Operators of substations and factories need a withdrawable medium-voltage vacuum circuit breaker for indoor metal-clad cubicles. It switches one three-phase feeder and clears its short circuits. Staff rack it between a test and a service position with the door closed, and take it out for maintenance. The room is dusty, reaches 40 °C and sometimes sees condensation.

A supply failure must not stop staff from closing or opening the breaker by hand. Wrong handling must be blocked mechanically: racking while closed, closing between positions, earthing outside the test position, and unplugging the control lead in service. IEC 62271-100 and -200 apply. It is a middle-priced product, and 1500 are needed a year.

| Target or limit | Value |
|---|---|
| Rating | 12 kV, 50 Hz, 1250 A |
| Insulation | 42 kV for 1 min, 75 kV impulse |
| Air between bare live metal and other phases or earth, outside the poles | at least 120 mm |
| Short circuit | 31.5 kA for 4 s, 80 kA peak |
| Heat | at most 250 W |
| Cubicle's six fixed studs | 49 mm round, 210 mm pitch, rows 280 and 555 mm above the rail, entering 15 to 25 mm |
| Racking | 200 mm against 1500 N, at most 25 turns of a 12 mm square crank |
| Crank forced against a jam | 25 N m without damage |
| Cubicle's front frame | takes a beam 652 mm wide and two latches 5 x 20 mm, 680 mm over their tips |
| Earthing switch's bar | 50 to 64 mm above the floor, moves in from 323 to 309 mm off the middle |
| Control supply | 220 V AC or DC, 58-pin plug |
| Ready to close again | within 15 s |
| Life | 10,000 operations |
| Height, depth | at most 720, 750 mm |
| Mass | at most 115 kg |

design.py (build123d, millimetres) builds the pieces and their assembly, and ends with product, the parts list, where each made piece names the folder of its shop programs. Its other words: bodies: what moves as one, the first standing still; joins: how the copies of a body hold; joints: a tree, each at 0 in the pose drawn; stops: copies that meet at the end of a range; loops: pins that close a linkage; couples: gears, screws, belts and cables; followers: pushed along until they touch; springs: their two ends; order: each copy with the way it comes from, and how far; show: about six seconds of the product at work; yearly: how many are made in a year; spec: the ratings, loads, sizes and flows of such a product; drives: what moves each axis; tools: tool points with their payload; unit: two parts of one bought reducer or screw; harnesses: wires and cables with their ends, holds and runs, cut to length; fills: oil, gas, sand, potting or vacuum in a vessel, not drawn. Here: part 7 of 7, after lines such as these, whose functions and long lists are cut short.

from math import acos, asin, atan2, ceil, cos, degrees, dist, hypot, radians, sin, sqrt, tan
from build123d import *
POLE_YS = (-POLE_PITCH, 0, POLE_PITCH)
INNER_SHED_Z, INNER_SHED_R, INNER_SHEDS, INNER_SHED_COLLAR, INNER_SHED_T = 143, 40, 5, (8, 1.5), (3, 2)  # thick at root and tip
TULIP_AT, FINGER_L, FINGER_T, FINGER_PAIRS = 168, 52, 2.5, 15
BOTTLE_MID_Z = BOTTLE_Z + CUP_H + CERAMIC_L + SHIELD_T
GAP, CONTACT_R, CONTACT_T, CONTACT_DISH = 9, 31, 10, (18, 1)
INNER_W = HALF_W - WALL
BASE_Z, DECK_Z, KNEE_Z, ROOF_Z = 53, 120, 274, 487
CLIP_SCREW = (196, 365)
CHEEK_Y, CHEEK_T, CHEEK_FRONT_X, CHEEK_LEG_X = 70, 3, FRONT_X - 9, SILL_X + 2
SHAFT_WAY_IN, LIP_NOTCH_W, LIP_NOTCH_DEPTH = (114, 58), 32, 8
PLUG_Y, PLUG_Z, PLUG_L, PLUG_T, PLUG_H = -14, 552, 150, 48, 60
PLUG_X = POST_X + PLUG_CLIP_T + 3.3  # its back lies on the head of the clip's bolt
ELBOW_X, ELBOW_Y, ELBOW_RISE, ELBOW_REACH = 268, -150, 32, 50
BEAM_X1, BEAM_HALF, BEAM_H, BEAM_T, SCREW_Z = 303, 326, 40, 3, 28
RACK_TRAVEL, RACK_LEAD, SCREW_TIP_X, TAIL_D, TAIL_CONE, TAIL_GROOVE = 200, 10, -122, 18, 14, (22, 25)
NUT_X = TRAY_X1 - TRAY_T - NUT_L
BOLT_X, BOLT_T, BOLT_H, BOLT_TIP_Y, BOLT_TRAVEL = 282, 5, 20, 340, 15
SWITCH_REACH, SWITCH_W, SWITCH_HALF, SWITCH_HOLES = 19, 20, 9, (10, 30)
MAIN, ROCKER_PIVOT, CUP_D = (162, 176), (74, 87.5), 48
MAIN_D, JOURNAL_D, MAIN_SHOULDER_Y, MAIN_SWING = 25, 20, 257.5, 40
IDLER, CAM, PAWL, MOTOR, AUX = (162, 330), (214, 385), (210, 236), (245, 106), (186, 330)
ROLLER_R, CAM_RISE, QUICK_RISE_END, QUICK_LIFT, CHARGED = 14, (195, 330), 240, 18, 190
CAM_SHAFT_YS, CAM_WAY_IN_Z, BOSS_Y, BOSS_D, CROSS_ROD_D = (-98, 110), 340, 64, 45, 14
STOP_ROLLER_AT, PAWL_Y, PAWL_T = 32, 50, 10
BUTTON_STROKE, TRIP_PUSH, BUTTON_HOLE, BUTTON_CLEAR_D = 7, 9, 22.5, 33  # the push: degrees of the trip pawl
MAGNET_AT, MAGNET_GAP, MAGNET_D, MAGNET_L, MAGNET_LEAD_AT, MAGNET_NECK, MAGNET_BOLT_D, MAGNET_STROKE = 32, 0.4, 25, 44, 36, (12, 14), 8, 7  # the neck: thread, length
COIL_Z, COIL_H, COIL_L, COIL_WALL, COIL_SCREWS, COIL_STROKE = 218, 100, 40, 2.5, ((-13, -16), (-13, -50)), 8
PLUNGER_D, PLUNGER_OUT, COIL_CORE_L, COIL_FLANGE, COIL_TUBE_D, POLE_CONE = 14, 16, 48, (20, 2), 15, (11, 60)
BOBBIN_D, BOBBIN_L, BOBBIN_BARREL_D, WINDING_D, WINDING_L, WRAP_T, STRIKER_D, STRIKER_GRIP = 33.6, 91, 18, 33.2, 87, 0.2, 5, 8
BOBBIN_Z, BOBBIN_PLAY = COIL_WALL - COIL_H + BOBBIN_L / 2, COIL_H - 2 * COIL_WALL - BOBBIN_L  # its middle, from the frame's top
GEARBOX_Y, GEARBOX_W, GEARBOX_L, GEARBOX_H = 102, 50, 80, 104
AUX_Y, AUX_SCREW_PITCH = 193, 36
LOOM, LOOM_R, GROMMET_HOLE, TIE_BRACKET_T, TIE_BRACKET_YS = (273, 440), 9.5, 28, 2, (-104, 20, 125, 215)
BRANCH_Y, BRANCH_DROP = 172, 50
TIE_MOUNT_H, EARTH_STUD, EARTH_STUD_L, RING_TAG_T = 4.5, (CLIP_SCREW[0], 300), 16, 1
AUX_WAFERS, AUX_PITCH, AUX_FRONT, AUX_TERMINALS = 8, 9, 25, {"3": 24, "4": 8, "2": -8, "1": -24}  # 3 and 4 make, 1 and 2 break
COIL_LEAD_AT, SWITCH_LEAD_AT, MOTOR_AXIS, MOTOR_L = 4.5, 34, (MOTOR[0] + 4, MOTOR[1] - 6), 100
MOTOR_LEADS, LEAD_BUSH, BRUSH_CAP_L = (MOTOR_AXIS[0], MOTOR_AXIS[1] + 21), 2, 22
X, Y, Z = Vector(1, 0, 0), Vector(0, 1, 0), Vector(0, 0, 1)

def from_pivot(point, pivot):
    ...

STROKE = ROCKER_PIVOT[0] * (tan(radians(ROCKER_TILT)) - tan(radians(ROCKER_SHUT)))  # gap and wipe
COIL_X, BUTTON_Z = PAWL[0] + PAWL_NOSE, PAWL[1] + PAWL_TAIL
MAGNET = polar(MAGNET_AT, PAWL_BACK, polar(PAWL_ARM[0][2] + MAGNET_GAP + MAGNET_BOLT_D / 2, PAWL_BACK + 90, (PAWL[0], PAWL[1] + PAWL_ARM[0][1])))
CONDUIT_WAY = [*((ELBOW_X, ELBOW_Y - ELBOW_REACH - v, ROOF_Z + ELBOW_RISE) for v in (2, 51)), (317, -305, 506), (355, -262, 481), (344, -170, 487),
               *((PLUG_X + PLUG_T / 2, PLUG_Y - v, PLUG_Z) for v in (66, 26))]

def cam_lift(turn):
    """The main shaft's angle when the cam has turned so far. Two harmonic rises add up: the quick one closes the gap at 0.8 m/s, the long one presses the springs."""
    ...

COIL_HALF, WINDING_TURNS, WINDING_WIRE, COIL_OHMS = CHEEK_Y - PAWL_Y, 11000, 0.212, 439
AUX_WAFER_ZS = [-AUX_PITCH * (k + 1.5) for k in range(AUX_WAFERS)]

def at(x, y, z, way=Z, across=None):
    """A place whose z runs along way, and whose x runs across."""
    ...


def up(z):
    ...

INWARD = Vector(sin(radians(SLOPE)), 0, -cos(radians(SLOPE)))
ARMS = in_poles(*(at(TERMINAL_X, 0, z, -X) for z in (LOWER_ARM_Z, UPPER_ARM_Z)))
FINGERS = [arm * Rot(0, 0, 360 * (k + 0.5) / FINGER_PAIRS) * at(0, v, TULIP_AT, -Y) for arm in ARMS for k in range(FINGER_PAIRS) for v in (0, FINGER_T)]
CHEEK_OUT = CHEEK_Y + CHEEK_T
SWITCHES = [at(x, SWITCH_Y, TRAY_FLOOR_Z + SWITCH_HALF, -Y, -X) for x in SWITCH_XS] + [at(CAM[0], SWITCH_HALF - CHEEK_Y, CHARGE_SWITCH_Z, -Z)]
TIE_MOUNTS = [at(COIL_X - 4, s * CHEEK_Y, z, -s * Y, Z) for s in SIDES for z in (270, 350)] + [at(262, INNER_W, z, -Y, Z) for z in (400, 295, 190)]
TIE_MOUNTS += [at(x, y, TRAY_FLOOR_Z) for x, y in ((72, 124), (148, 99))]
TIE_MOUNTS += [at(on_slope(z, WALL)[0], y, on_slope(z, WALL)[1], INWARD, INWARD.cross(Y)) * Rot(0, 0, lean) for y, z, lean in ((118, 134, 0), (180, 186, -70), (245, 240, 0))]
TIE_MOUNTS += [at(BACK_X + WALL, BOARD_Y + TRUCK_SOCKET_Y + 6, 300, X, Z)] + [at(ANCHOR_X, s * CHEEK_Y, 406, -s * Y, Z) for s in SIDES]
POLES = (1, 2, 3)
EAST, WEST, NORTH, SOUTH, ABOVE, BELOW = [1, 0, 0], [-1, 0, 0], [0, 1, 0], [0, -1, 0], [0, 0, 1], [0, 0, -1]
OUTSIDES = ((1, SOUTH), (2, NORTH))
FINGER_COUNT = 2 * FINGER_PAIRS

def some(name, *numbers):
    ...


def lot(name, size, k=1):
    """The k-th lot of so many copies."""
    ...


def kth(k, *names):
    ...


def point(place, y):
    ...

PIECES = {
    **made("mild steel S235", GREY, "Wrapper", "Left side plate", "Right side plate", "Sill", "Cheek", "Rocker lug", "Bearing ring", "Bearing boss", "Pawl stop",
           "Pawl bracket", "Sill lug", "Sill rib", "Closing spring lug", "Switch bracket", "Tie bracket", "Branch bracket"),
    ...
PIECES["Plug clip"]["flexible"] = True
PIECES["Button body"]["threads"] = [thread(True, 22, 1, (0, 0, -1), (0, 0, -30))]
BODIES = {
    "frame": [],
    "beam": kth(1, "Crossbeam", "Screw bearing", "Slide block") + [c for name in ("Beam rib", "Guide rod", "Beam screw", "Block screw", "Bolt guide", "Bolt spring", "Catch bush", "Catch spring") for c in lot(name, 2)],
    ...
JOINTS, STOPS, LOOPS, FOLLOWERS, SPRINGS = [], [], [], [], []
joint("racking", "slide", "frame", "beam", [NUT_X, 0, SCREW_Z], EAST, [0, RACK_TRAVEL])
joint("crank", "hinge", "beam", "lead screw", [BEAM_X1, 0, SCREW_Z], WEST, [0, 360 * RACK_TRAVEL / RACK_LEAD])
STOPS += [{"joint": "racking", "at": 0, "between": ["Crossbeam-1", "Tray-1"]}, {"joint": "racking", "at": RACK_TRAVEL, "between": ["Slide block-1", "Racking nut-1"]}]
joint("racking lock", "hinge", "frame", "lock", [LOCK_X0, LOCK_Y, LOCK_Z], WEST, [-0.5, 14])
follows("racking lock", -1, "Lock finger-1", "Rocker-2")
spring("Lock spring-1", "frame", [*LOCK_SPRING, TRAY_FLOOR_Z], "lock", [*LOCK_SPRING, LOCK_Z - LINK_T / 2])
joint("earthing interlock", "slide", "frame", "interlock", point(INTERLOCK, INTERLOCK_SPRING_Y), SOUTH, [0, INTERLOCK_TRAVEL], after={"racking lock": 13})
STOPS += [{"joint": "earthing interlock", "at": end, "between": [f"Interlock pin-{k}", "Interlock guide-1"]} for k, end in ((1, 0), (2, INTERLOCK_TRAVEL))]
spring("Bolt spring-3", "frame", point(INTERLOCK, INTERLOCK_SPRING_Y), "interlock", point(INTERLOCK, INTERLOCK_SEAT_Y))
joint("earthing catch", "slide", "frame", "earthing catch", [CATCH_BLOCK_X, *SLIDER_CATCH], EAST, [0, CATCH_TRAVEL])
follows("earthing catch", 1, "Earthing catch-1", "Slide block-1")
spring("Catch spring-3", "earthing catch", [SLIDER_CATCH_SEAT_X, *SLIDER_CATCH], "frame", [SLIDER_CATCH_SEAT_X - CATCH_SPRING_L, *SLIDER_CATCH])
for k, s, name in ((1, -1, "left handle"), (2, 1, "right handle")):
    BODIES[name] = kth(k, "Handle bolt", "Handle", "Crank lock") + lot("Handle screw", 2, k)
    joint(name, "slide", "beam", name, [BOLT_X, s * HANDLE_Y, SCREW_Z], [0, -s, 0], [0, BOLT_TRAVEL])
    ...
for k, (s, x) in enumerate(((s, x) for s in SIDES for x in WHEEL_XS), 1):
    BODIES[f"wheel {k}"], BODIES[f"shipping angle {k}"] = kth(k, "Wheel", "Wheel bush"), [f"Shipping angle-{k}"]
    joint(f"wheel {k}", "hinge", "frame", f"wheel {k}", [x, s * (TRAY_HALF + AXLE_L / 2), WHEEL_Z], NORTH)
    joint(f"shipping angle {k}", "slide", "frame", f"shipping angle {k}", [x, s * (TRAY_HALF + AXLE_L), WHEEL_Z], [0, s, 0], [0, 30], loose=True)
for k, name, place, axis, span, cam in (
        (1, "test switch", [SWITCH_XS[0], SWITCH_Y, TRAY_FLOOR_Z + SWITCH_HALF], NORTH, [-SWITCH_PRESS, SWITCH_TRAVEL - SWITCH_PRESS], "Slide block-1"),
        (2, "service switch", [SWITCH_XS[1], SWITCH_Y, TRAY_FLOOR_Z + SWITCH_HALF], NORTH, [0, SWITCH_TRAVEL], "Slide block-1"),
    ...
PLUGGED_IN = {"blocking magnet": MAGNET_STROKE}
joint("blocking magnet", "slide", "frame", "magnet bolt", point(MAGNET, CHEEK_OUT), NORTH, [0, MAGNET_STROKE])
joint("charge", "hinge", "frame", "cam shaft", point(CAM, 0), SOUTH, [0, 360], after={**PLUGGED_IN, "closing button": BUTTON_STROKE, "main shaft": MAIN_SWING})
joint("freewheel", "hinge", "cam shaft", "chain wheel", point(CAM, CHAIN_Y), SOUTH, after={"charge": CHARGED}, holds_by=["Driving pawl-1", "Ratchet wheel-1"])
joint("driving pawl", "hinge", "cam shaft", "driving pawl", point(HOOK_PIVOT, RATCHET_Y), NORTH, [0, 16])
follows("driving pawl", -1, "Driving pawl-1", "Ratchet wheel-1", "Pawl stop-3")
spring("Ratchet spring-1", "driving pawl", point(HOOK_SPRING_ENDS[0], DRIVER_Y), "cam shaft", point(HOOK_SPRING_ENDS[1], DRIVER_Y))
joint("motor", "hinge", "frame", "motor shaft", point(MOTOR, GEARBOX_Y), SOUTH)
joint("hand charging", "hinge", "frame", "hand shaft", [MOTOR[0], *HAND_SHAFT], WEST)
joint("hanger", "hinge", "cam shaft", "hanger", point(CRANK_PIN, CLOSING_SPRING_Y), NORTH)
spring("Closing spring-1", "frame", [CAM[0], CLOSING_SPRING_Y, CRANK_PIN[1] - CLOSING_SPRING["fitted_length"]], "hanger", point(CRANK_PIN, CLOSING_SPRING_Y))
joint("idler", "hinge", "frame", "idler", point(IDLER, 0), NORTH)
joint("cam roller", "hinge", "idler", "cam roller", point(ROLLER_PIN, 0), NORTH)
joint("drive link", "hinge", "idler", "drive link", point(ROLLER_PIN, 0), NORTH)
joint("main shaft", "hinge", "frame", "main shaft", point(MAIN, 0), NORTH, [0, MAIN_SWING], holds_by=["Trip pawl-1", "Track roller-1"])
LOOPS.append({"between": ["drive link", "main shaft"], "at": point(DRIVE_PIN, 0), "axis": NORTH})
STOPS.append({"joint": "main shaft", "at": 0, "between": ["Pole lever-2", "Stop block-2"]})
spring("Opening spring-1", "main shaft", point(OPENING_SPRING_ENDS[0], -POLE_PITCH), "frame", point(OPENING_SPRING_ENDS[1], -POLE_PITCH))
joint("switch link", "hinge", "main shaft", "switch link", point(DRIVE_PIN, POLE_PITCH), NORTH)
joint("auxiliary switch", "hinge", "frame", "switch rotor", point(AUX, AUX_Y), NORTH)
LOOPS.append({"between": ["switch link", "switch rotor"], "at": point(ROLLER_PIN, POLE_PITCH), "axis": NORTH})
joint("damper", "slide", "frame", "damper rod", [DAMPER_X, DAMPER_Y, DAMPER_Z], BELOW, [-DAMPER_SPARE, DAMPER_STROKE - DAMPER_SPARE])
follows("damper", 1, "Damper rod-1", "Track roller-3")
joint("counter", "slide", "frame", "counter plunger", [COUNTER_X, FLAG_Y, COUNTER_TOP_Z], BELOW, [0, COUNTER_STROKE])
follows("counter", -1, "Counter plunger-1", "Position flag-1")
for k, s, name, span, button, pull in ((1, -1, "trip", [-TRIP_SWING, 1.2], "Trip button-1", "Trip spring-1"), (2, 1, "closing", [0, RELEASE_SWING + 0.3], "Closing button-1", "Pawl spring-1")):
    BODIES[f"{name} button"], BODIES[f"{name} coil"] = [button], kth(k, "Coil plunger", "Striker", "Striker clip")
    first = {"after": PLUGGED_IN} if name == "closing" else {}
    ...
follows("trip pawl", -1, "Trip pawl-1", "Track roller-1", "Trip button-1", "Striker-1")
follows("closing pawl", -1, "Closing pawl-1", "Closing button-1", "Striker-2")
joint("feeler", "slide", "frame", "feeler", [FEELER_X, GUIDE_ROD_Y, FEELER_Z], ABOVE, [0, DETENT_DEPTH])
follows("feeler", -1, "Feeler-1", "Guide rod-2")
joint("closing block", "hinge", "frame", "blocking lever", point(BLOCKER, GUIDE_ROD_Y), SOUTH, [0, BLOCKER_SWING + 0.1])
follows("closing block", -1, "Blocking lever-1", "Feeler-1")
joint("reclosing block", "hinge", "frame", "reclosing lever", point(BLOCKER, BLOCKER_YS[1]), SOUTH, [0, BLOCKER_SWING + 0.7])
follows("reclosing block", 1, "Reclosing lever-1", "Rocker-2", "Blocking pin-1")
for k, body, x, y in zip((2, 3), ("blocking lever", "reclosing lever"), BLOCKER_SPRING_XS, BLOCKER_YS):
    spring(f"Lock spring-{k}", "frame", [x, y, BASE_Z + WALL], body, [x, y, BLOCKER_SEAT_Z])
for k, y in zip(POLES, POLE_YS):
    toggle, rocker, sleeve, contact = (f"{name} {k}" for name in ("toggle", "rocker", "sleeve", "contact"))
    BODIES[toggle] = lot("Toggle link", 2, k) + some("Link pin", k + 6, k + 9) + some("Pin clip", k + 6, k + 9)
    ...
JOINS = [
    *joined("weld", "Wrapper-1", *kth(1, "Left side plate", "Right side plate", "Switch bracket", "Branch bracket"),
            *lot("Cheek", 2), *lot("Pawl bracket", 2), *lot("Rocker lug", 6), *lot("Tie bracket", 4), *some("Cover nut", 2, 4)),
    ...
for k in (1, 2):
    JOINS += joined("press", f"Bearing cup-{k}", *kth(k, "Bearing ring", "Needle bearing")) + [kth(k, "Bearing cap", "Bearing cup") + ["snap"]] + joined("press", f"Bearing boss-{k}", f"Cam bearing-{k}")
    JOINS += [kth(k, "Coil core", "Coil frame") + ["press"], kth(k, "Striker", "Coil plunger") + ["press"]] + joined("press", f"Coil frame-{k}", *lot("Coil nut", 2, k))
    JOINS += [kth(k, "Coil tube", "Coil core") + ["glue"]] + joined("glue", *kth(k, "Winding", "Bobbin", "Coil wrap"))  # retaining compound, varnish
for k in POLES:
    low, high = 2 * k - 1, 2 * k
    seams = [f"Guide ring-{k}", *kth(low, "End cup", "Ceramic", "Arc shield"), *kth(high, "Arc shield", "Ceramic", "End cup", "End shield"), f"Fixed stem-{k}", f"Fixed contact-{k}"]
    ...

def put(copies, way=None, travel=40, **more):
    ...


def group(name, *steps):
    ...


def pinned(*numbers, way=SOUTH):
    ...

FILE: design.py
def release_steps(k, way):
    return [
        group(f"coil {k}", put(f"Bobbin-{k}"), put(f"Winding-{k}", in_place="wound"), put(f"Coil wrap-{k}", in_place="wound")),
        group(f"release {k}", put(f"Coil frame-{k}"), put(lot("Coil nut", 2, k), path=[[0, -10 * way[1], 0], [45, 0, 0]]), put(f"@coil {k}", EAST), put(f"Bobbin washer-{k}", EAST),
              put(f"Coil tube-{k}", BELOW, COIL_H + 5), put(f"Coil core-{k}", ABOVE, COIL_CORE_L + 5), put(f"Plunger spring-{k}", BELOW),
              put(f"Coil plunger-{k}", BELOW, 80), put(f"Striker-{k}", ABOVE, 75), put(f"Striker clip-{k}", [-way[1], 0, 0], 25)),
        put(f"@release {k}", EAST, 70), put(lot("Coil screw", 2, k), way, 15),
    ]


def button_steps(k, way, rod):
    return [
        group(f"button {k}", put([f"Button body-{k}", rod]), put(f"Button nut-{k + 2}", WEST, 100)),
        group(f"button bracket {k}", put(f"Button bracket-{k}"), put(lot("Bracket nut", 2, k), [-v for v in way]), put(f"@button {k}", EAST, 100), put(f"Button nut-{k}", WEST, 100)),
        put(f"@button bracket {k}", EAST, 100), put(lot("Bracket screw", 2, k), way, 15),
    ]


def pole_steps(k):
    low, high = 2 * k - 1, 2 * k
    return [
        group(f"fixed end {k}", put(f"Fixed stem-{k}"), put(f"End shield-{high}", BELOW, 90), put(f"End cup-{high}", ABOVE, 50), put(f"Getter-{k}", BELOW, 90), put(f"Fixed contact-{k}", BELOW)),
        group(f"interrupter {k}", put(f"End cup-{low}"), put(f"Guide ring-{k}", BELOW), put(f"Bellows-{k}", ABOVE), put(f"End shield-{low}", ABOVE), put(f"Moving stem-{k}", ABOVE, 130),
              put(f"Contact-{k}", ABOVE), put(f"Ceramic-{low}", ABOVE, 90), put(f"Arc shield-{low}", ABOVE), put(f"Arc shield-{high}", ABOVE), put(f"Ceramic-{high}", ABOVE),
              put(f"@fixed end {k}", ABOVE, 90)),
        group(f"rod {k}", put(f"Rod core-{k}"), put(f"Rod socket-{k}", ABOVE), put(f"Insulating rod-{k}", in_place="poured"), put(f"Contact spring-{k}", BELOW, 90),
              put(f"Spring sleeve-{k}", BELOW, 60), put(f"Retaining pin-{k}", SOUTH)),
        group(f"pole {k}", put(f"@interrupter {k}"), put(f"Guide bush-{k}", BELOW, 90), put(lot("Guide screw", 3, k), BELOW), put(f"Cushion-{k}", in_place="poured"),
              put(f"Upper terminal-{k}", ABOVE), put(f"Terminal washer-{k}", ABOVE), put(f"Terminal screw-{k}", ABOVE, 75), put(f"Well plug-{k}", ABOVE),
              put([f"Lower terminal-{k}"] + lot("Foot insert", 4, k), WEST), put(f"Pole body-{k}", in_place="poured"),
              put(f"Flexible link-{k}", BELOW, 180), put(f"Link washer-{k}", BELOW, 150), put(f"Link screw-{k}", BELOW, 180),
              put(f"Rod stud-{k}", BELOW, 190), put(f"Rod washer-{k}", BELOW, 160), put(f"Rod nut-{k}", BELOW, 160), put(f"Socket nut-{k}", BELOW, 160),
              *[put(shed, BELOW, 100) for shed in lot("Inner shed", INNER_SHEDS, k)[::-1]], put(f"@rod {k}", BELOW, 200)),
        put(f"@pole {k}", ABOVE, 70), put(lot("Pole pad", 4, k), path=[[0, 0, -10], [0, 10 * (2 - k), 0], [0, 0, -70]]), put(lot("Washer M10", 4, k), BELOW), put(lot("Pole bolt", 4, k), BELOW), *pinned(k),
    ]


def arm_steps(k):
    fingers = [put(copy, Plane(place).x_dir, 20) for copy, place in zip(lot("Finger", FINGER_COUNT, k), FINGERS[FINGER_COUNT * (k - 1):])]
    return [
        group(f"arm {k}", put(f"Arm-{k}"), put(f"Arm base-{k}", EAST), put(lot("Finger carrier", 2, k), WEST), *fingers,
              put(lot("Garter spring", 4, k), in_place="wound"), put(f"Arm sleeve-{k}", EAST, 200)),  # the garter springs are stretched over a cone
        put(f"@arm {k}", WEST), put(f"Arm washer-{k}", WEST, 200), put(f"Arm bolt-{k}", WEST, 240),
    ]


ORDER = [
    # The housing's core is welded first. Through its open sides the cam shaft's seats are bored, and the holes of idler and pawls reamed, in line
    group("sill", put("Sill-1"), put(["Sill lug-1"] + lot("Bond nut", 2) + lot("Sill rib", 2) + some("Weld nut", 3, 4), ABOVE), put(some("Cover nut", 1, 3), path=[[-10, 0, 0], [0, 0, 40]]),
          put("Closing spring lug-1", BELOW)),
    group("housing core", put("Wrapper-1"), put(lot("Rocker lug", 6), BELOW, 100), put(some("Cover nut", 2, 4), path=[[-10, 0, 0], [0, 0, -30], [40, 0, 0]]),
          *[step for k, way in OUTSIDES for step in (put(f"Cheek-{k}", way, 240), put(f"Bearing boss-{k}", way), put(f"Pawl stop-{k}", way))], put("Pawl stop-3", NORTH),
          put(lot("Pawl bracket", 2), EAST, 200), put("@sill", BELOW, 60)),
    # Only then do switch bracket and side plates close those ways; the main shaft's seats are bored last, and the housing is coated
    group("housing", put("@housing core"), put("Switch bracket-1", EAST, 200), put(["Branch bracket-1"] + lot("Tie bracket", 4), path=[[0, 0, -30], [170, 0, 0]]),
          group("left side", put("Left side plate-1"), put(["Bearing ring-1", "Earth stud-1"] + some("Weld nut", 5, 6) + lot("Post nut", 2), NORTH), put("Weld nut-1", ABOVE, 20)), put("@left side", SOUTH),
          group("right side", put("Right side plate-1"), put(["Bearing ring-2", "Damper bracket-1"] + some("Weld nut", 7, 8) + lot("Post nut", 2, 2), SOUTH), put("Weld nut-2", ABOVE, 20)), put("@right side", NORTH, 80)),
    put("@housing"), put(lot("Standoff", 4), WEST), put(lot("Grommet", 2), EAST, 60),
    put(some("Tie mount", 5, 6, 7), path=[[0, -25, 0], [60, 0, 0]]), put(some("Tie mount", 10, 11, 13), EAST, 220), put("Tie mount-12", path=[[30, 0, 0], [0, -30, 0], [190, 0, 0]]),
    # Pawls, main shaft and rockers
    group("trip pawl", put("Trip pawl-1"), put("Pawl bearing-1", SOUTH)), put("@trip pawl", path=[[0, 0, 75], [120, 0, 0]]),
    group("closing pawl", put("Closing pawl-1"), put(["Pawl bearing-2", "Blocking pin-1"], SOUTH)), put("@closing pawl", path=[[0, 0, 15], [140, 0, 0]]),
    put(lot("Pawl spacer", 2), path=[[0, 0, 15], [110, 0, 0]]), *[put(f"Pawl pin-{k}", way, 45) for k, way in OUTSIDES], put(lot("Pivot clip", 2), EAST, 20),
    group("main shaft", put("Main shaft-1"), put("Pole lever-2", SOUTH, 300), put("Short lever-1", SOUTH, 260), put("Pole lever-1", SOUTH, 90), put("Pole lever-3", NORTH, 90), put("Short lever-2", NORTH, 60),
          put("Track roller-1", SOUTH), put("Thick washer-1", NORTH, 15), put("Roller nut-1", NORTH, 12), put("Track roller-3", NORTH), put("Thick washer-2", SOUTH, 15), put("Roller nut-3", SOUTH, 12)),
    put("@main shaft", path=[point(from_pivot(SHAFT_WAY_IN, MAIN), 0), [0, 0, -80]]),
    *[step for k, way in OUTSIDES for step in (
        group(f"cup {k}", put(f"Bearing cup-{k}"), put(f"Needle bearing-{k}", [-v for v in way])), put(f"@cup {k}", way, 50), put(f"Cup screw-{k}", path=[[0, 0, -15], [0, -25 * way[1], 0], [0, 0, -100]]), put(f"Bearing cap-{k}", way),
        put(f"Saddle-{k}", path=[[0, 10 * way[1], 0], [0, 0, 25], [170, 0, 0]]), put(lot("Saddle nut", 2, k), EAST, 170), put(lot("Saddle screw", 2, k), way, 25),
        put(f"Cam bearing-{k}", way))],
    put(lot("Stop block", 3), SOUTH, 25), put(some("Washer M8", *range(5, 11)), -INWARD, 20), put(lot("Stop bolt", 6), -INWARD, 25),
    put(lot("Rocker", 3), BELOW, 70), *pinned(4, 5, 6),
    put(lot("Toggle link", 6), EAST, 30), *pinned(7, 8, 9, 10, 11, 12),
    # Idler and cam shaft
    group("idler", put("Idler hub-1"), put("Idler arm-1", SOUTH), put("Idler arm-2", NORTH), put("Plain bush-1", SOUTH), put("Plain bush-2", NORTH)),
    group("roller", put("Cam roller-1"), put("Roller cage-1", SOUTH)),
    group("drive", put("@idler"), put(lot("Drive link", 2), EAST), put("@roller", EAST), put("Roller pin-1", SOUTH), put("Pin clip-16", EAST, 14)),
    put("@drive", EAST, 170), put("Cross rod-1", SOUTH, 165), put(lot("Rod clip", 4), EAST, 20), *pinned(13, way=NORTH),
    put(kth(3, "Limit switch", "Switch plunger"), path=[[0, 8, 0], [0, 0, -18], [110, 0, 0]]), put(lot("Switch screw", 2, 3), path=[[0, -12, 0], [0, 0, -12], [110, 0, 0]]),
    group("flywheel", put("Flywheel-1"), put("Track roller-2", NORTH), put("Roller nut-2", SOUTH)),
    put("Cam-1", path=[[0, 20, 0], [170, 0, 0]]), put("@flywheel", path=[[22, 0, -18], [130, 0, 0]]), put("Charge flag-1", EAST, 170),
    put("Cam shaft-1", path=[[0, 179.5, 0], [60, 0, CAM_WAY_IN_Z - CAM[1]], [13, 0, 0], [0, -18, 0], [40, 0, 0]]),
    group("hanger", put("Spring hanger-1"), put("Plain bush-3", SOUTH)),
    group("crank", put("Spring crank-1"), put("Crank pin-1", SOUTH), put("Keeper pin-1", EAST), put("@hanger", SOUTH), put("Rod clip-5", EAST, 20)), put("@crank", SOUTH), put(lot("Cross pin", 3) + ["Flag pin-1"], EAST),
    put("Spring rod-1", SOUTH, 165), put(lot("Anchor clip", 2), EAST, 20), put(lot("Spring post", 2), EAST), put(kth(1, "Trip spring", "Pawl spring"), ABOVE, 20),
    put(lot("Seat standoff", 2), BELOW), put(some("Lock spring", 2, 3), ABOVE),
    put("Reclosing lever-1", path=[[0, 0, 28], [0, 18, 0], [190, 0, 0]]), put("Blocking lever-1", path=[[0, 0, 22], [110, 0, 0]]),
    put("Link pin-16", path=[[0, -24, 0], [0, 0, 30], [90, 0, 0]]), put("Pivot clip-3", path=[[20, 0, 0], [0, 0, 30], [70, 0, 0]]),
    put("Magnet nut-1", EAST, 70), put(kth(1, "Blocking magnet", "Magnet bolt"), NORTH, 35),
    *[step for k, way in OUTSIDES for step in release_steps(k, way)],
    # Motor, chain, damper, springs and electrics
    group("gearmotor", put(kth(1, "Gearmotor case", "Brush cap", "Gearmotor shaft", "Hand shaft")), put("Chain pinion-1", SOUTH), put("Pinion pin-1", EAST)),
    put("@gearmotor", path=[[0, 0, 22], [120, 0, 0]]), put(lot("Gearmotor bolt", 4), BELOW),
    group("chain wheel", put("Chain wheel-1"), put("Sprocket bush-1", SOUTH), put("Ratchet wheel-1", NORTH), put(lot("Ratchet pin", 3), NORTH)),
    put("@chain wheel", path=[[0, 31, 0], [0, 0, -15], [160, 0, 0]]), put("Chain-1", in_place="wound"),
    group("carrier", put("Pawl carrier-1"), put("Carrier pin-1", SOUTH), put("Spring post-3", EAST), put("Driving pawl-1", SOUTH), put("Neck pin-1", NORTH)),
    put("@carrier", path=[[0, 21, 0], [160, 0, 0]]), put("Cross pin-4", path=[[0, 0, -55], [100, 0, 0]]), put("Ratchet spring-1", NORTH, 20),
    put("Board guard-1", path=[[65, 0, 0], [0, 0, -100], [110, 0, 0]]),
    put("Damper nut-1", path=[[-43, 0, 0], [0, 0, 85], [150, 0, 0]]), put(kth(1, "Damper case", "Damper rod"), ABOVE, 70), put("Damper nut-2", ABOVE, 72),
    # Both springs are hooked on slack, and then drawn to length by their screws
    put("Opening spring lug-1", path=[[0, 0, -30], [140, 0, 0]]), put("Opening spring-1", EAST, 120),
    put(some("Washer M6", 10, 11), ABOVE), put(lot("Tension nut", 2), path=[[0, -40, 0], [0, 0, -30], [140, 0, 0]]), put(lot("Tension screw", 2), ABOVE, 95),
    group("eye bolt", put("Eye bolt-1"), put("Jam nut-1", BELOW, 50)), put("@eye bolt", path=[[0, 0, 65], [120, 0, 0]]), put("Closing spring-1", EAST, 120), put("Washer M12-1", BELOW), put("Eye nut-1", BELOW),
    put("Control board-1", path=[[85, 0, 0], [0, 0, -85], [90, 0, 0]]), put(lot("Board screw", 4), path=[[85, 0, 0], [0, 10, 0], [85, 0, 0]]),
    put(kth(1, "Auxiliary switch", "Auxiliary shaft"), EAST, 150), put(lot("Auxiliary screw", 2), NORTH, 20),
    put("Switch crank-1", NORTH, 15), put("Washer M5-2", NORTH, 15), put("Crank screw-1", NORTH, 20), put(lot("Drive link", 2, 2), EAST, 110), *pinned(14), *pinned(15, way=NORTH),
    put("Position flag-1", EAST, 110), put(lot("Flag screw", 2), SOUTH, 12),
    put("Cable mount-1", NORTH, 20), put("Washer M5-1", SOUTH), put("Mount screw-1", SOUTH),
    put(some("Tie mount", 1, 2, 14), NORTH, 10), put(some("Tie mount", 3, 4, 15), SOUTH, 10),
    # Poles
    *[step for k in POLES for step in pole_steps(k)],
    # Truck
    group("lock", put("Lock shaft-1"), put("Lock finger-1", EAST, 120), put("Locking plate-1", NORTH), put("Lock bearing-1", EAST), put("Thick washer-3", EAST), put("Lock bolt-1", EAST)),
    group("interlock", put("Interlock guide-1"), put("Bolt spring-3", ABOVE), put("Interlock slider-1", SOUTH, 290), put(lot("Interlock pin", 2), EAST)),
    *[group(f"wheel {k}", put(f"Wheel-{k}"), put(f"Wheel bush-{k}", SOUTH if k < 3 else NORTH)) for k in range(1, 5)],
    group("beam", put("Crossbeam-1"), put("Beam rib-1", BELOW), put("Beam rib-2", ABOVE), put(lot("Bolt guide", 2), WEST), put(lot("Catch bush", 2), EAST), put(lot("Bolt spring", 2), WEST), *[put(f"Handle bolt-{k}", way, 220) for k, way in OUTSIDES],
          put(lot("Catch spring", 2), WEST), put(lot("Catch pin", 2), WEST, 60), put(lot("Catch clip", 2), ABOVE, 20),
          put(lot("Handle", 2), EAST), put(lot("Crank lock", 2), WEST), put(lot("Handle screw", 4), WEST), put("Screw bearing-1", EAST), put(lot("Guide rod", 2), WEST), put(lot("Beam screw", 2), EAST)),
    group("truck", put("Tray-1"), put("Earth strip-1", BELOW, 55), put(lot("Earth screw", 3), BELOW), put(lot("Earth nut", 3), ABOVE),
          *[step for k, way in OUTSIDES for step in (
              put(f"@wheel {2 * k - 1}", way), put(f"Axle-{2 * k - 1}", way), put(f"@wheel {2 * k}", way), put(f"Axle-{2 * k}", way), put(lot("Axle nut", 2, k), path=[[0, -35 * way[1], 0], [0, 0, 50]]))],
          put("@interlock", path=[[0, -50, 0], [0, 0, 50]]), put(lot("Interlock nut", 2), EAST, 20), put(lot("Interlock screw", 2), BELOW),
          put("Interlock shoe-1", NORTH, 70), put(lot("Shoe screw", 2), EAST),
          put("Catch block-1", ABOVE), put(lot("Catch screw", 2), BELOW), put("Catch spring-3", ABOVE), put("Earthing catch-1", path=[[45, 0, 0], [0, 0, 40]]), put("Catch clip-3", ABOVE),
          put("Racking nut-1", ABOVE), put(some("Washer M8", 16, 17), EAST), put(lot("Racking bolt", 2), EAST),
          put("Seat screw-1", BELOW), put("Seat nut-1", ABOVE), put("Lock spring-1", ABOVE), put("@lock", ABOVE, 50), put(lot("Floor screw", 2), BELOW),
          put("Pivot nut-1", ABOVE), put("Washer M8-15", WEST), put("Pivot bolt-1", WEST),
          *[step for k in (1, 2) for step in (put(kth(k, "Limit switch", "Switch plunger"), ABOVE, 50), put(lot("Switch screw", 2, k), BELOW))],
          put("Slide block-1", ABOVE, 50), put("Lead screw-1", EAST, 270, lead=-RACK_LEAD, at=[NUT_X, 0, SCREW_Z]), put("Screw tail-1", WEST, 140), put("Tail pin-1", ABOVE),
          put("Lock collar-1", EAST, 80), put("Timing screw-1", ABOVE, 15), put("Timing screw-2", NORTH, 15),
          put("@beam", EAST, 250), put(lot("Block screw", 2), path=[[-30.5, 0, 0], [0, 0, 40]]), put("Screw collar-1", EAST), put("Collar pin-1", ABOVE),
          put(lot("Spacer strip", 2) + ["Feeler-1"] + some("Tie mount", 8, 9), ABOVE)),
    put("@truck", BELOW, 50), put(some("Washer M8", *range(11, 15)), BELOW, 50), put(lot("Truck bolt", 4), BELOW, 70), put(lot("Bond washer", 2), BELOW, 50), put(lot("Bond bolt", 2), BELOW, 70),
    *[put(copy, path=[[0, 0, 45], [70, 0, 0]]) for copy in ("Washer M8-18", "Racking bolt-3")], put(lot("Sill bolt", 2), path=[[0, 0, 36], [90, 0, 0]]),
    # Arms, guards and control lead
    *[step for k in range(1, 7) for step in arm_steps(k)],
    *[step for (k, way), post in zip(OUTSIDES, ("Left post-1", "Right post-1")) for step in (
        put(f"Shutter channel-{k}", way), put(lot("Washer M8", 2, k), way), put(lot("Channel bolt", 2, k), way),
        put(post, way), put(lot("Washer M6", 2, k), way), put(lot("Post screw", 2, k), way))],
    put("Shield-1", WEST, 20), put(lot("Shield bolt", 4), EAST), put("Plug clip-1", EAST), put("Clip bolt-1", EAST, 80),
    put(some("Washer M6", *range(5, 10)), WEST, 20), put(lot("Shield nut", 5), WEST, 20), put("Control plug-1", EAST, 70),
    put("Conduit elbow-1", ABOVE), put("Elbow nut-1", BELOW, 20), put("Conduit-1", in_place="threaded"), put("Stud nut-1", NORTH, 20),
    *[step for (k, way), rod in zip(OUTSIDES, kth(1, "Trip button", "Closing button")) for step in button_steps(k, way, rod)],
    group("cover", put("Front cover-1"), put("Facia-1", EAST), put(kth(1, "Counter", "Counter plunger"), WEST), put(lot("Facia screw", 6), EAST), put(lot("Facia nut", 4), WEST)),
    put("@cover", EAST, 100), put(lot("Cover screw", 4), EAST),
    *[put(lot("Shipping angle", 2, k), way) for k, way in OUTSIDES],
]

# Supplies, all 220 V AC or DC from the cubicle's 3 A breakers, through the control plug and the conduit:
#   motor, pins 25 and 35: charge switch, rectifier, gearmotor; its current freewheels in the rectifier, and it coasts to rest with the driving pawl lifted
#   closing, pins 4 and 14: test or service switch, rectifier, anti-pumping relay, auxiliary switch, blocking magnet's contact, charge switch, closing coil with its freewheel diode
#   blocking, pins 20 and 49, from the tripping supply: blocking magnet
#   tripping, pins 30 and 31: auxiliary switch, rectifier, trip coil
CONTROL_VOLTS, MOTOR_AMPS = 220, 0.5
COIL_AMPS = round(CONTROL_VOLTS / COIL_OHMS, 2)
POSITION_NETS = ["TEST_1", "TEST_2", "SERVICE_1", "SERVICE_2"]
BOARD_PINS = {
    "J1": ["MOTOR_L", "MOTOR_N", "TRIP_L", "TRIP_N", "CLOSE_N", "CLOSE_IN", *POSITION_NETS],
    "J2": ["MOTOR+", "MOTOR-", None, "TRIP+", "TRIP-", "CLOSE+", "CLOSE-", "CLOSE_OUT", "HOLD", "CLOSE_B"],
    "J3": ["CLOSE_L", "CLOSE_L", "CLOSE_IN", "CLOSE_IN", *POSITION_NETS],
}
FREE_CONTACTS = {4: (3, 13, 18, 8), 5: (5, 15, 33, 23), 6: (7, 17, 38, 28), 7: (9, 19, 39, 29), 8: (11, 21, 12, 46)}  # wafer: the plug's pins


def wires(amps, *ways):
    return [[*way.split(), "0.75 mm2 black", amps] for way in ways]


def cable(start, end, nets, start_pins, end_pins, amps):
    cores = [[net, str(a), str(b), colour, amps] for net, a, b, colour in zip(nets, start_pins, end_pins, ("black", "brown", "grey", "white"))]
    return {"kind": "4x0.75 cable", "d": 6, "from": start, "to": end, "cores": cores}


CONTROL_WIRES = [
    ["PE", "plug.1", "earth.1", "2.5 mm2 green-yellow"],
    *wires(MOTOR_AMPS, "MOTOR_IN plug.25 charge.21", "MOTOR_L charge.22 j1.1", "MOTOR_N plug.35 j1.2", "MOTOR+ j2.1 motor.1", "MOTOR- j2.2 motor.2"),
    *wires(COIL_AMPS, "TRIP_IN plug.30 aux.13", "TRIP_L aux.14 j1.3", "TRIP_N plug.31 j1.4", "TRIP+ j2.4 trip.1", "TRIP- j2.5 trip.2"),
    *wires(COIL_AMPS, "CLOSE_N plug.14 j1.5", "CLOSE_IN plug.4 j1.6", "CLOSE_OUT j2.8 aux.11", "CLOSE_A aux.12 magnet.13", "CLOSE_FREE magnet.14 charge.13",
           "CLOSE_B charge.14 close.1", "CLOSE_B close.1 j2.10", "CLOSE- close.2 j2.7"),  # where two wires share a lead, a crimp joins them to it
    *wires(0.1, "CLOSE+ j2.6 aux.23", "HOLD aux.24 j2.9", "UNCHARGED_1 plug.24 charge.31", "UNCHARGED_2 plug.34 charge.32"),
    *wires(0.02, "BLOCK_L plug.20 magnet.1", "BLOCK_N plug.49 magnet.2"),
]
SIGNAL_CABLES = [cable("plug", "j1", POSITION_NETS, (57, 58, 55, 56), (7, 8, 9, 10), 0.1),
                 *(cable("plug", "aux", [f"AUX_{k}{t}" for t in AUX_TERMINALS], pins, [f"{k}{t}" for t in AUX_TERMINALS], 0.5) for k, pins in FREE_CONTACTS.items())]
PLUG_PINS = [wire[1][5:] for wire in CONTROL_WIRES if wire[1].startswith("plug")] + [core[1] for signals in SIGNAL_CABLES for core in signals["cores"]]


def wire_end(on, by, place, pins, **more):
    """Wires leave along the place's z; pins: each one's (x, y) there."""
    return {"on": on, "by": by, "at": list(place.position), "out": list(Plane(place).z_dir), "pins": {pin: list((place * Pos(*p)).position) for pin, p in pins.items()}, **more}


def grid(names, across, pitch=2.8):
    return {name: (pitch * (k % across - (across - 1) / 2), pitch * (k // across - (ceil(len(names) / across) - 1) / 2)) for k, name in enumerate(names)}


def switch_end(k, pins):
    return wire_end(f"Limit switch-{k}", "lead", SWITCHES[k - 1] * at(SWITCH_W / 2 + LEAD_BUSH, 0, -SWITCH_LEAD_AT, X), grid(pins.split(), len(pins.split()) // 2))


def tied(bundle_d, *numbers):
    return {f"m{k}": {"tie": f"Tie mount-{k}", "at": list((TIE_MOUNTS[k - 1] * up(TIE_MOUNT_H + bundle_d / 2)).position), "along": list(Plane(TIE_MOUNTS[k - 1]).x_dir)} for k in numbers}


HARNESSES = [
    {"name": "Truck", "after": "@truck",
     "ends": {"j3": {"board": "Control board-1", "ref": "J3"}, "test": switch_end(1, "13 14 43 44"), "service": switch_end(2, "13 14 43 44")},
     "holds": {**tied(6, 8, 9), **tied(12, 10, 11, 12, 13)},
     "runs": [["test", 150, [-5, 108, 17], [40, 128, 17], "m8", 142, [105, 122, 45], "m10"], ["service", 76, "m9", 147, [115, 106, 45], "m10"],
              {"via": ["m10", 92, "m11", 95, "m12", 68, "m13", 70, "j3"], "cover": "ties"}],
     "cables": [cable("j3", switch, [BOARD_PINS["J3"][pin - 1] for pin in pins], pins, (14, 13, 43, 44), COIL_AMPS) for switch, pins in (("test", (1, 3, 5, 6)), ("service", (2, 4, 7, 8)))]},
    {"name": "Control", "after": "Elbow nut-1",
     "ends": {
         "plug": wire_end("Control plug-1", "solder", at(PLUG_X + PLUG_T / 2, PLUG_Y - 8, PLUG_Z, -Y), grid(PLUG_PINS, 6, 2.4), fitted_in_place=True),
         "j1": {"board": "Control board-1", "ref": "J1"}, "j2": {"board": "Control board-1", "ref": "J2"},
         "aux": wire_end("Auxiliary switch-1", "ferrule", at(AUX[0] + AUX_FRONT, AUX_Y + sum(AUX_WAFER_ZS) / AUX_WAFERS, AUX[1], X),
                         {f"{k}{terminal}": (AUX_PITCH * ((AUX_WAFERS + 1) / 2 - k), v) for k in range(1, AUX_WAFERS + 1) for terminal, v in AUX_TERMINALS.items()}),
         "charge": switch_end(3, "13 21 31 14 22 32"),
         **{name: wire_end(f"Winding-{k}", "lead", at(COIL_X + WINDING_D / 2, s * PAWL_Y, COIL_Z + BOBBIN_Z + WINDING_L / 2 - COIL_LEAD_AT, X), grid("12", 2)) for k, s, name in ((1, -1, "trip"), (2, 1, "close"))},
         "magnet": wire_end("Blocking magnet-1", "lead", at(MAGNET[0], CHEEK_OUT + MAGNET_LEAD_AT, MAGNET[1] + MAGNET_D / 2 + LEAD_BUSH), grid(["1", "2", "13", "14"], 2)),
         "motor": wire_end("Brush cap-1", "lead", at(*point(MOTOR_LEADS, GEARBOX_Y + GEARBOX_W + MOTOR_L + LEAD_BUSH), Y), grid("12", 2)),
         "earth": {"on": "Earth stud-1", "by": "ring M6", "at": point(EARTH_STUD, 3 - INNER_W), "out": ABOVE, "row": NORTH}},
     "holds": {**{f"b{k}": {"tie": f"Tie bracket-{k}", "at": [LOOM[0] + LOOM_R - d / 2, y, LOOM[1]], "along": NORTH} for k, (y, d) in enumerate(zip(TIE_BRACKET_YS, (19, 19, 19, 17)), 1)},
               "branch": {"tie": "Branch bracket-1", "at": [LOOM[0] - 1.5, BRANCH_Y, LOOM[1] - BRANCH_DROP], "along": ABOVE},
               **tied(4.8, *range(1, 8), 14, 15), "clip": {"tie": "Cable mount-1", "at": point(CLIP_SCREW, 16 - INNER_W), "along": ABOVE}},
     "runs": [{"via": ["plug", 617, *map(list, CONDUIT_WAY[::-1]), [ELBOW_X, ELBOW_Y - 7, ROOF_Z + ELBOW_RISE - 7], [ELBOW_X, ELBOW_Y, ROOF_Z - 16], [ELBOW_X, ELBOW_Y + 15, LOOM[1] + 5], "b1"],
               "dressed": True, "in": "Conduit-1"},
              {"via": ["b1", 125, [276, -35, 442], "b2", 106, [277, CHEEK_Y, 441], "b3", 92, "b4", 135, "j1"], "cover": "ties"},
              {"via": ["b3", 82, "branch", 108, "aux"], "cover": "ties"},
              {"via": ["branch", 120, [250, 172, 362], "j2"], "cover": "ties"},
              {"via": ["branch", 150, "magnet"], "cover": "ties"},
              {"via": ["b1", 360, [274, -78, 440], [283, -78, 410], [283, -270, 410], [196, -275, 410], "clip", 56, "earth"], "dressed": True},
              ["b2", 122, [262, -35, 464], "charge"],
              ["b2", 108, [281, -45, 428], "m14", 64, "m2", 82, "m1", 90, [262, -66, 245], [286, -58, 222], "trip"],
              ["b2", 102, [280, 4, 434], [287, 18, 422], [283, 52, 428], "m15", 64, "m4", 82, "m3", 90, [262, 66, 245], [286, 58, 222], "close"],
              ["b4", 110, [272, 255, 440], "m5", 107, "m6", 107, "m7", 90, "motor"]],
     "wires": CONTROL_WIRES, "cables": SIGNAL_CABLES},
]

product = {
    "name": "Withdrawable vacuum circuit breaker 12 kV 1250 A",
    "yearly": 1500,
    "pieces": PIECES,
    "bodies": BODIES,
    "joins": JOINS,
    "joints": JOINTS,
    "stops": STOPS,
    "loops": LOOPS,
    "couples": [
        {"follows": "racking", "drive": "crank", "ratio": RACK_LEAD / 360, "between": ["Racking nut-1", "Lead screw-1"], "left": True, "starts": 2},
        {"follows": "motor", "drive": "charge", "between": ["Chain pinion-1", "Chain wheel-1"], "belt": "Chain-1"},
        {"follows": "hand charging", "drive": "motor", "ratio": 20, "between": ["Hand shaft-1", "Gearmotor shaft-1"], "unit": True},
    ],
    "followers": FOLLOWERS,
    "springs": SPRINGS,
    "drives": [
        {"joint": "charge", "by": ["Gearmotor case-1", "Gearmotor shaft-1"], "rated": 58, "peak": 110, "speed": 21.7, "brake": True},  # 22 N m through the chain; the worm holds
        *[{"joint": f"{name} coil", "by": kth(k, "Coil frame", "Coil plunger"), "rated": 35, "peak": 65, "speed": 800, "brake": False} for k, name in ((1, "trip"), (2, "closing"))],
        {"joint": "blocking magnet", "by": ["Blocking magnet-1", "Magnet bolt-1"], "rated": 2, "peak": 8, "speed": 200, "brake": False},
    ],
    "tools": [{"on": f"Contact-{k}", "at": [0, y, BOTTLE_MID_Z - GAP / 2], "payload_kg": 0} for k, y in zip(POLES, POLE_YS)],
    "fills": [{"in": f"Ceramic-{2 * k - 1}", "of": "vacuum", "litres": 0.6} for k in POLES],
    "harnesses": HARNESSES,
    "order": ORDER,
    "show": [
        {"move": {"left handle": BOLT_TRAVEL, "right handle": BOLT_TRAVEL}, "seconds": 0.3},
        {"move": {"left handle": 0, "right handle": 0}, "seconds": 0.3},
        {"move": PLUGGED_IN, "seconds": 0.2},
        {"move": {"crank": 360 * RACK_TRAVEL / RACK_LEAD}, "seconds": 1.5, "steady": True},
        {"move": {"charge": CHARGED, "hanger": CHARGED}, "seconds": 1.5, "steady": True},
        {"move": {"closing button": BUTTON_STROKE}, "seconds": 0.3},
        *[{"move": {"charge": turn, "hanger": turn, "main shaft": min(cam_lift(turn) + 0.5, MAIN_SWING)}, "seconds": 0.06, "steady": True} for turn in range(CAM_RISE[0], CAM_RISE[1] + 1, 9)],
        {"move": {"charge": 360, "hanger": 360, "closing button": 0}, "seconds": 0.5},
        {"move": {"trip coil": COIL_STROKE}, "seconds": 0.4},
        {"move": {"main shaft": 0}, "seconds": 0.4},
        {"move": {"trip coil": 0}, "seconds": 0.2},
        {"move": {"crank": 0}, "seconds": 1.2, "steady": True},
    ],
    "spec": {
        "volts": 12000, "amps": 1250, "hz": 50, "ka": 31.5, "bil_kv": 75, "watts_lost": 210, "cooling": "AN",
        "grams": 102000,
        "mates": [[f"Finger-{FINGER_COUNT * k + 1}", "tulip 49", list((arm * up(TULIP_AT + FINGER_L / 2)).position), WEST] for k, arm in enumerate(ARMS)],
        "work": [
            {"drive": "crank", "by": "arm", "out": "racking", "travel": RACK_TRAVEL, "newtons": 1500, "rated": 25000},  # with the cubicle's crank
            {"drive": "main shaft", "by": "spring", "out": "stroke 2", "travel": STROKE, "newtons": 450},  # opening, against the air's pressure on three bellows
        ],
        "loads": [
            {"joint": "crank", "newton_metres": 25},
            {"on": "Fixed contact-2", "newtons": 3100, "way": ABOVE},
            {"on": "Handle-1", "newtons": 400, "way": EAST},
            {"on": "Pole body-2", "newtons": 1700, "way": NORTH, "at": [0, 0, BOTTLE_MID_Z]},  # 80 kA peak in the neighbouring pole
        ],
        "swap": {"pull": EAST, "grip": "Handle-1", "release": "left handle", "live": False, "tools": True},
    },
}
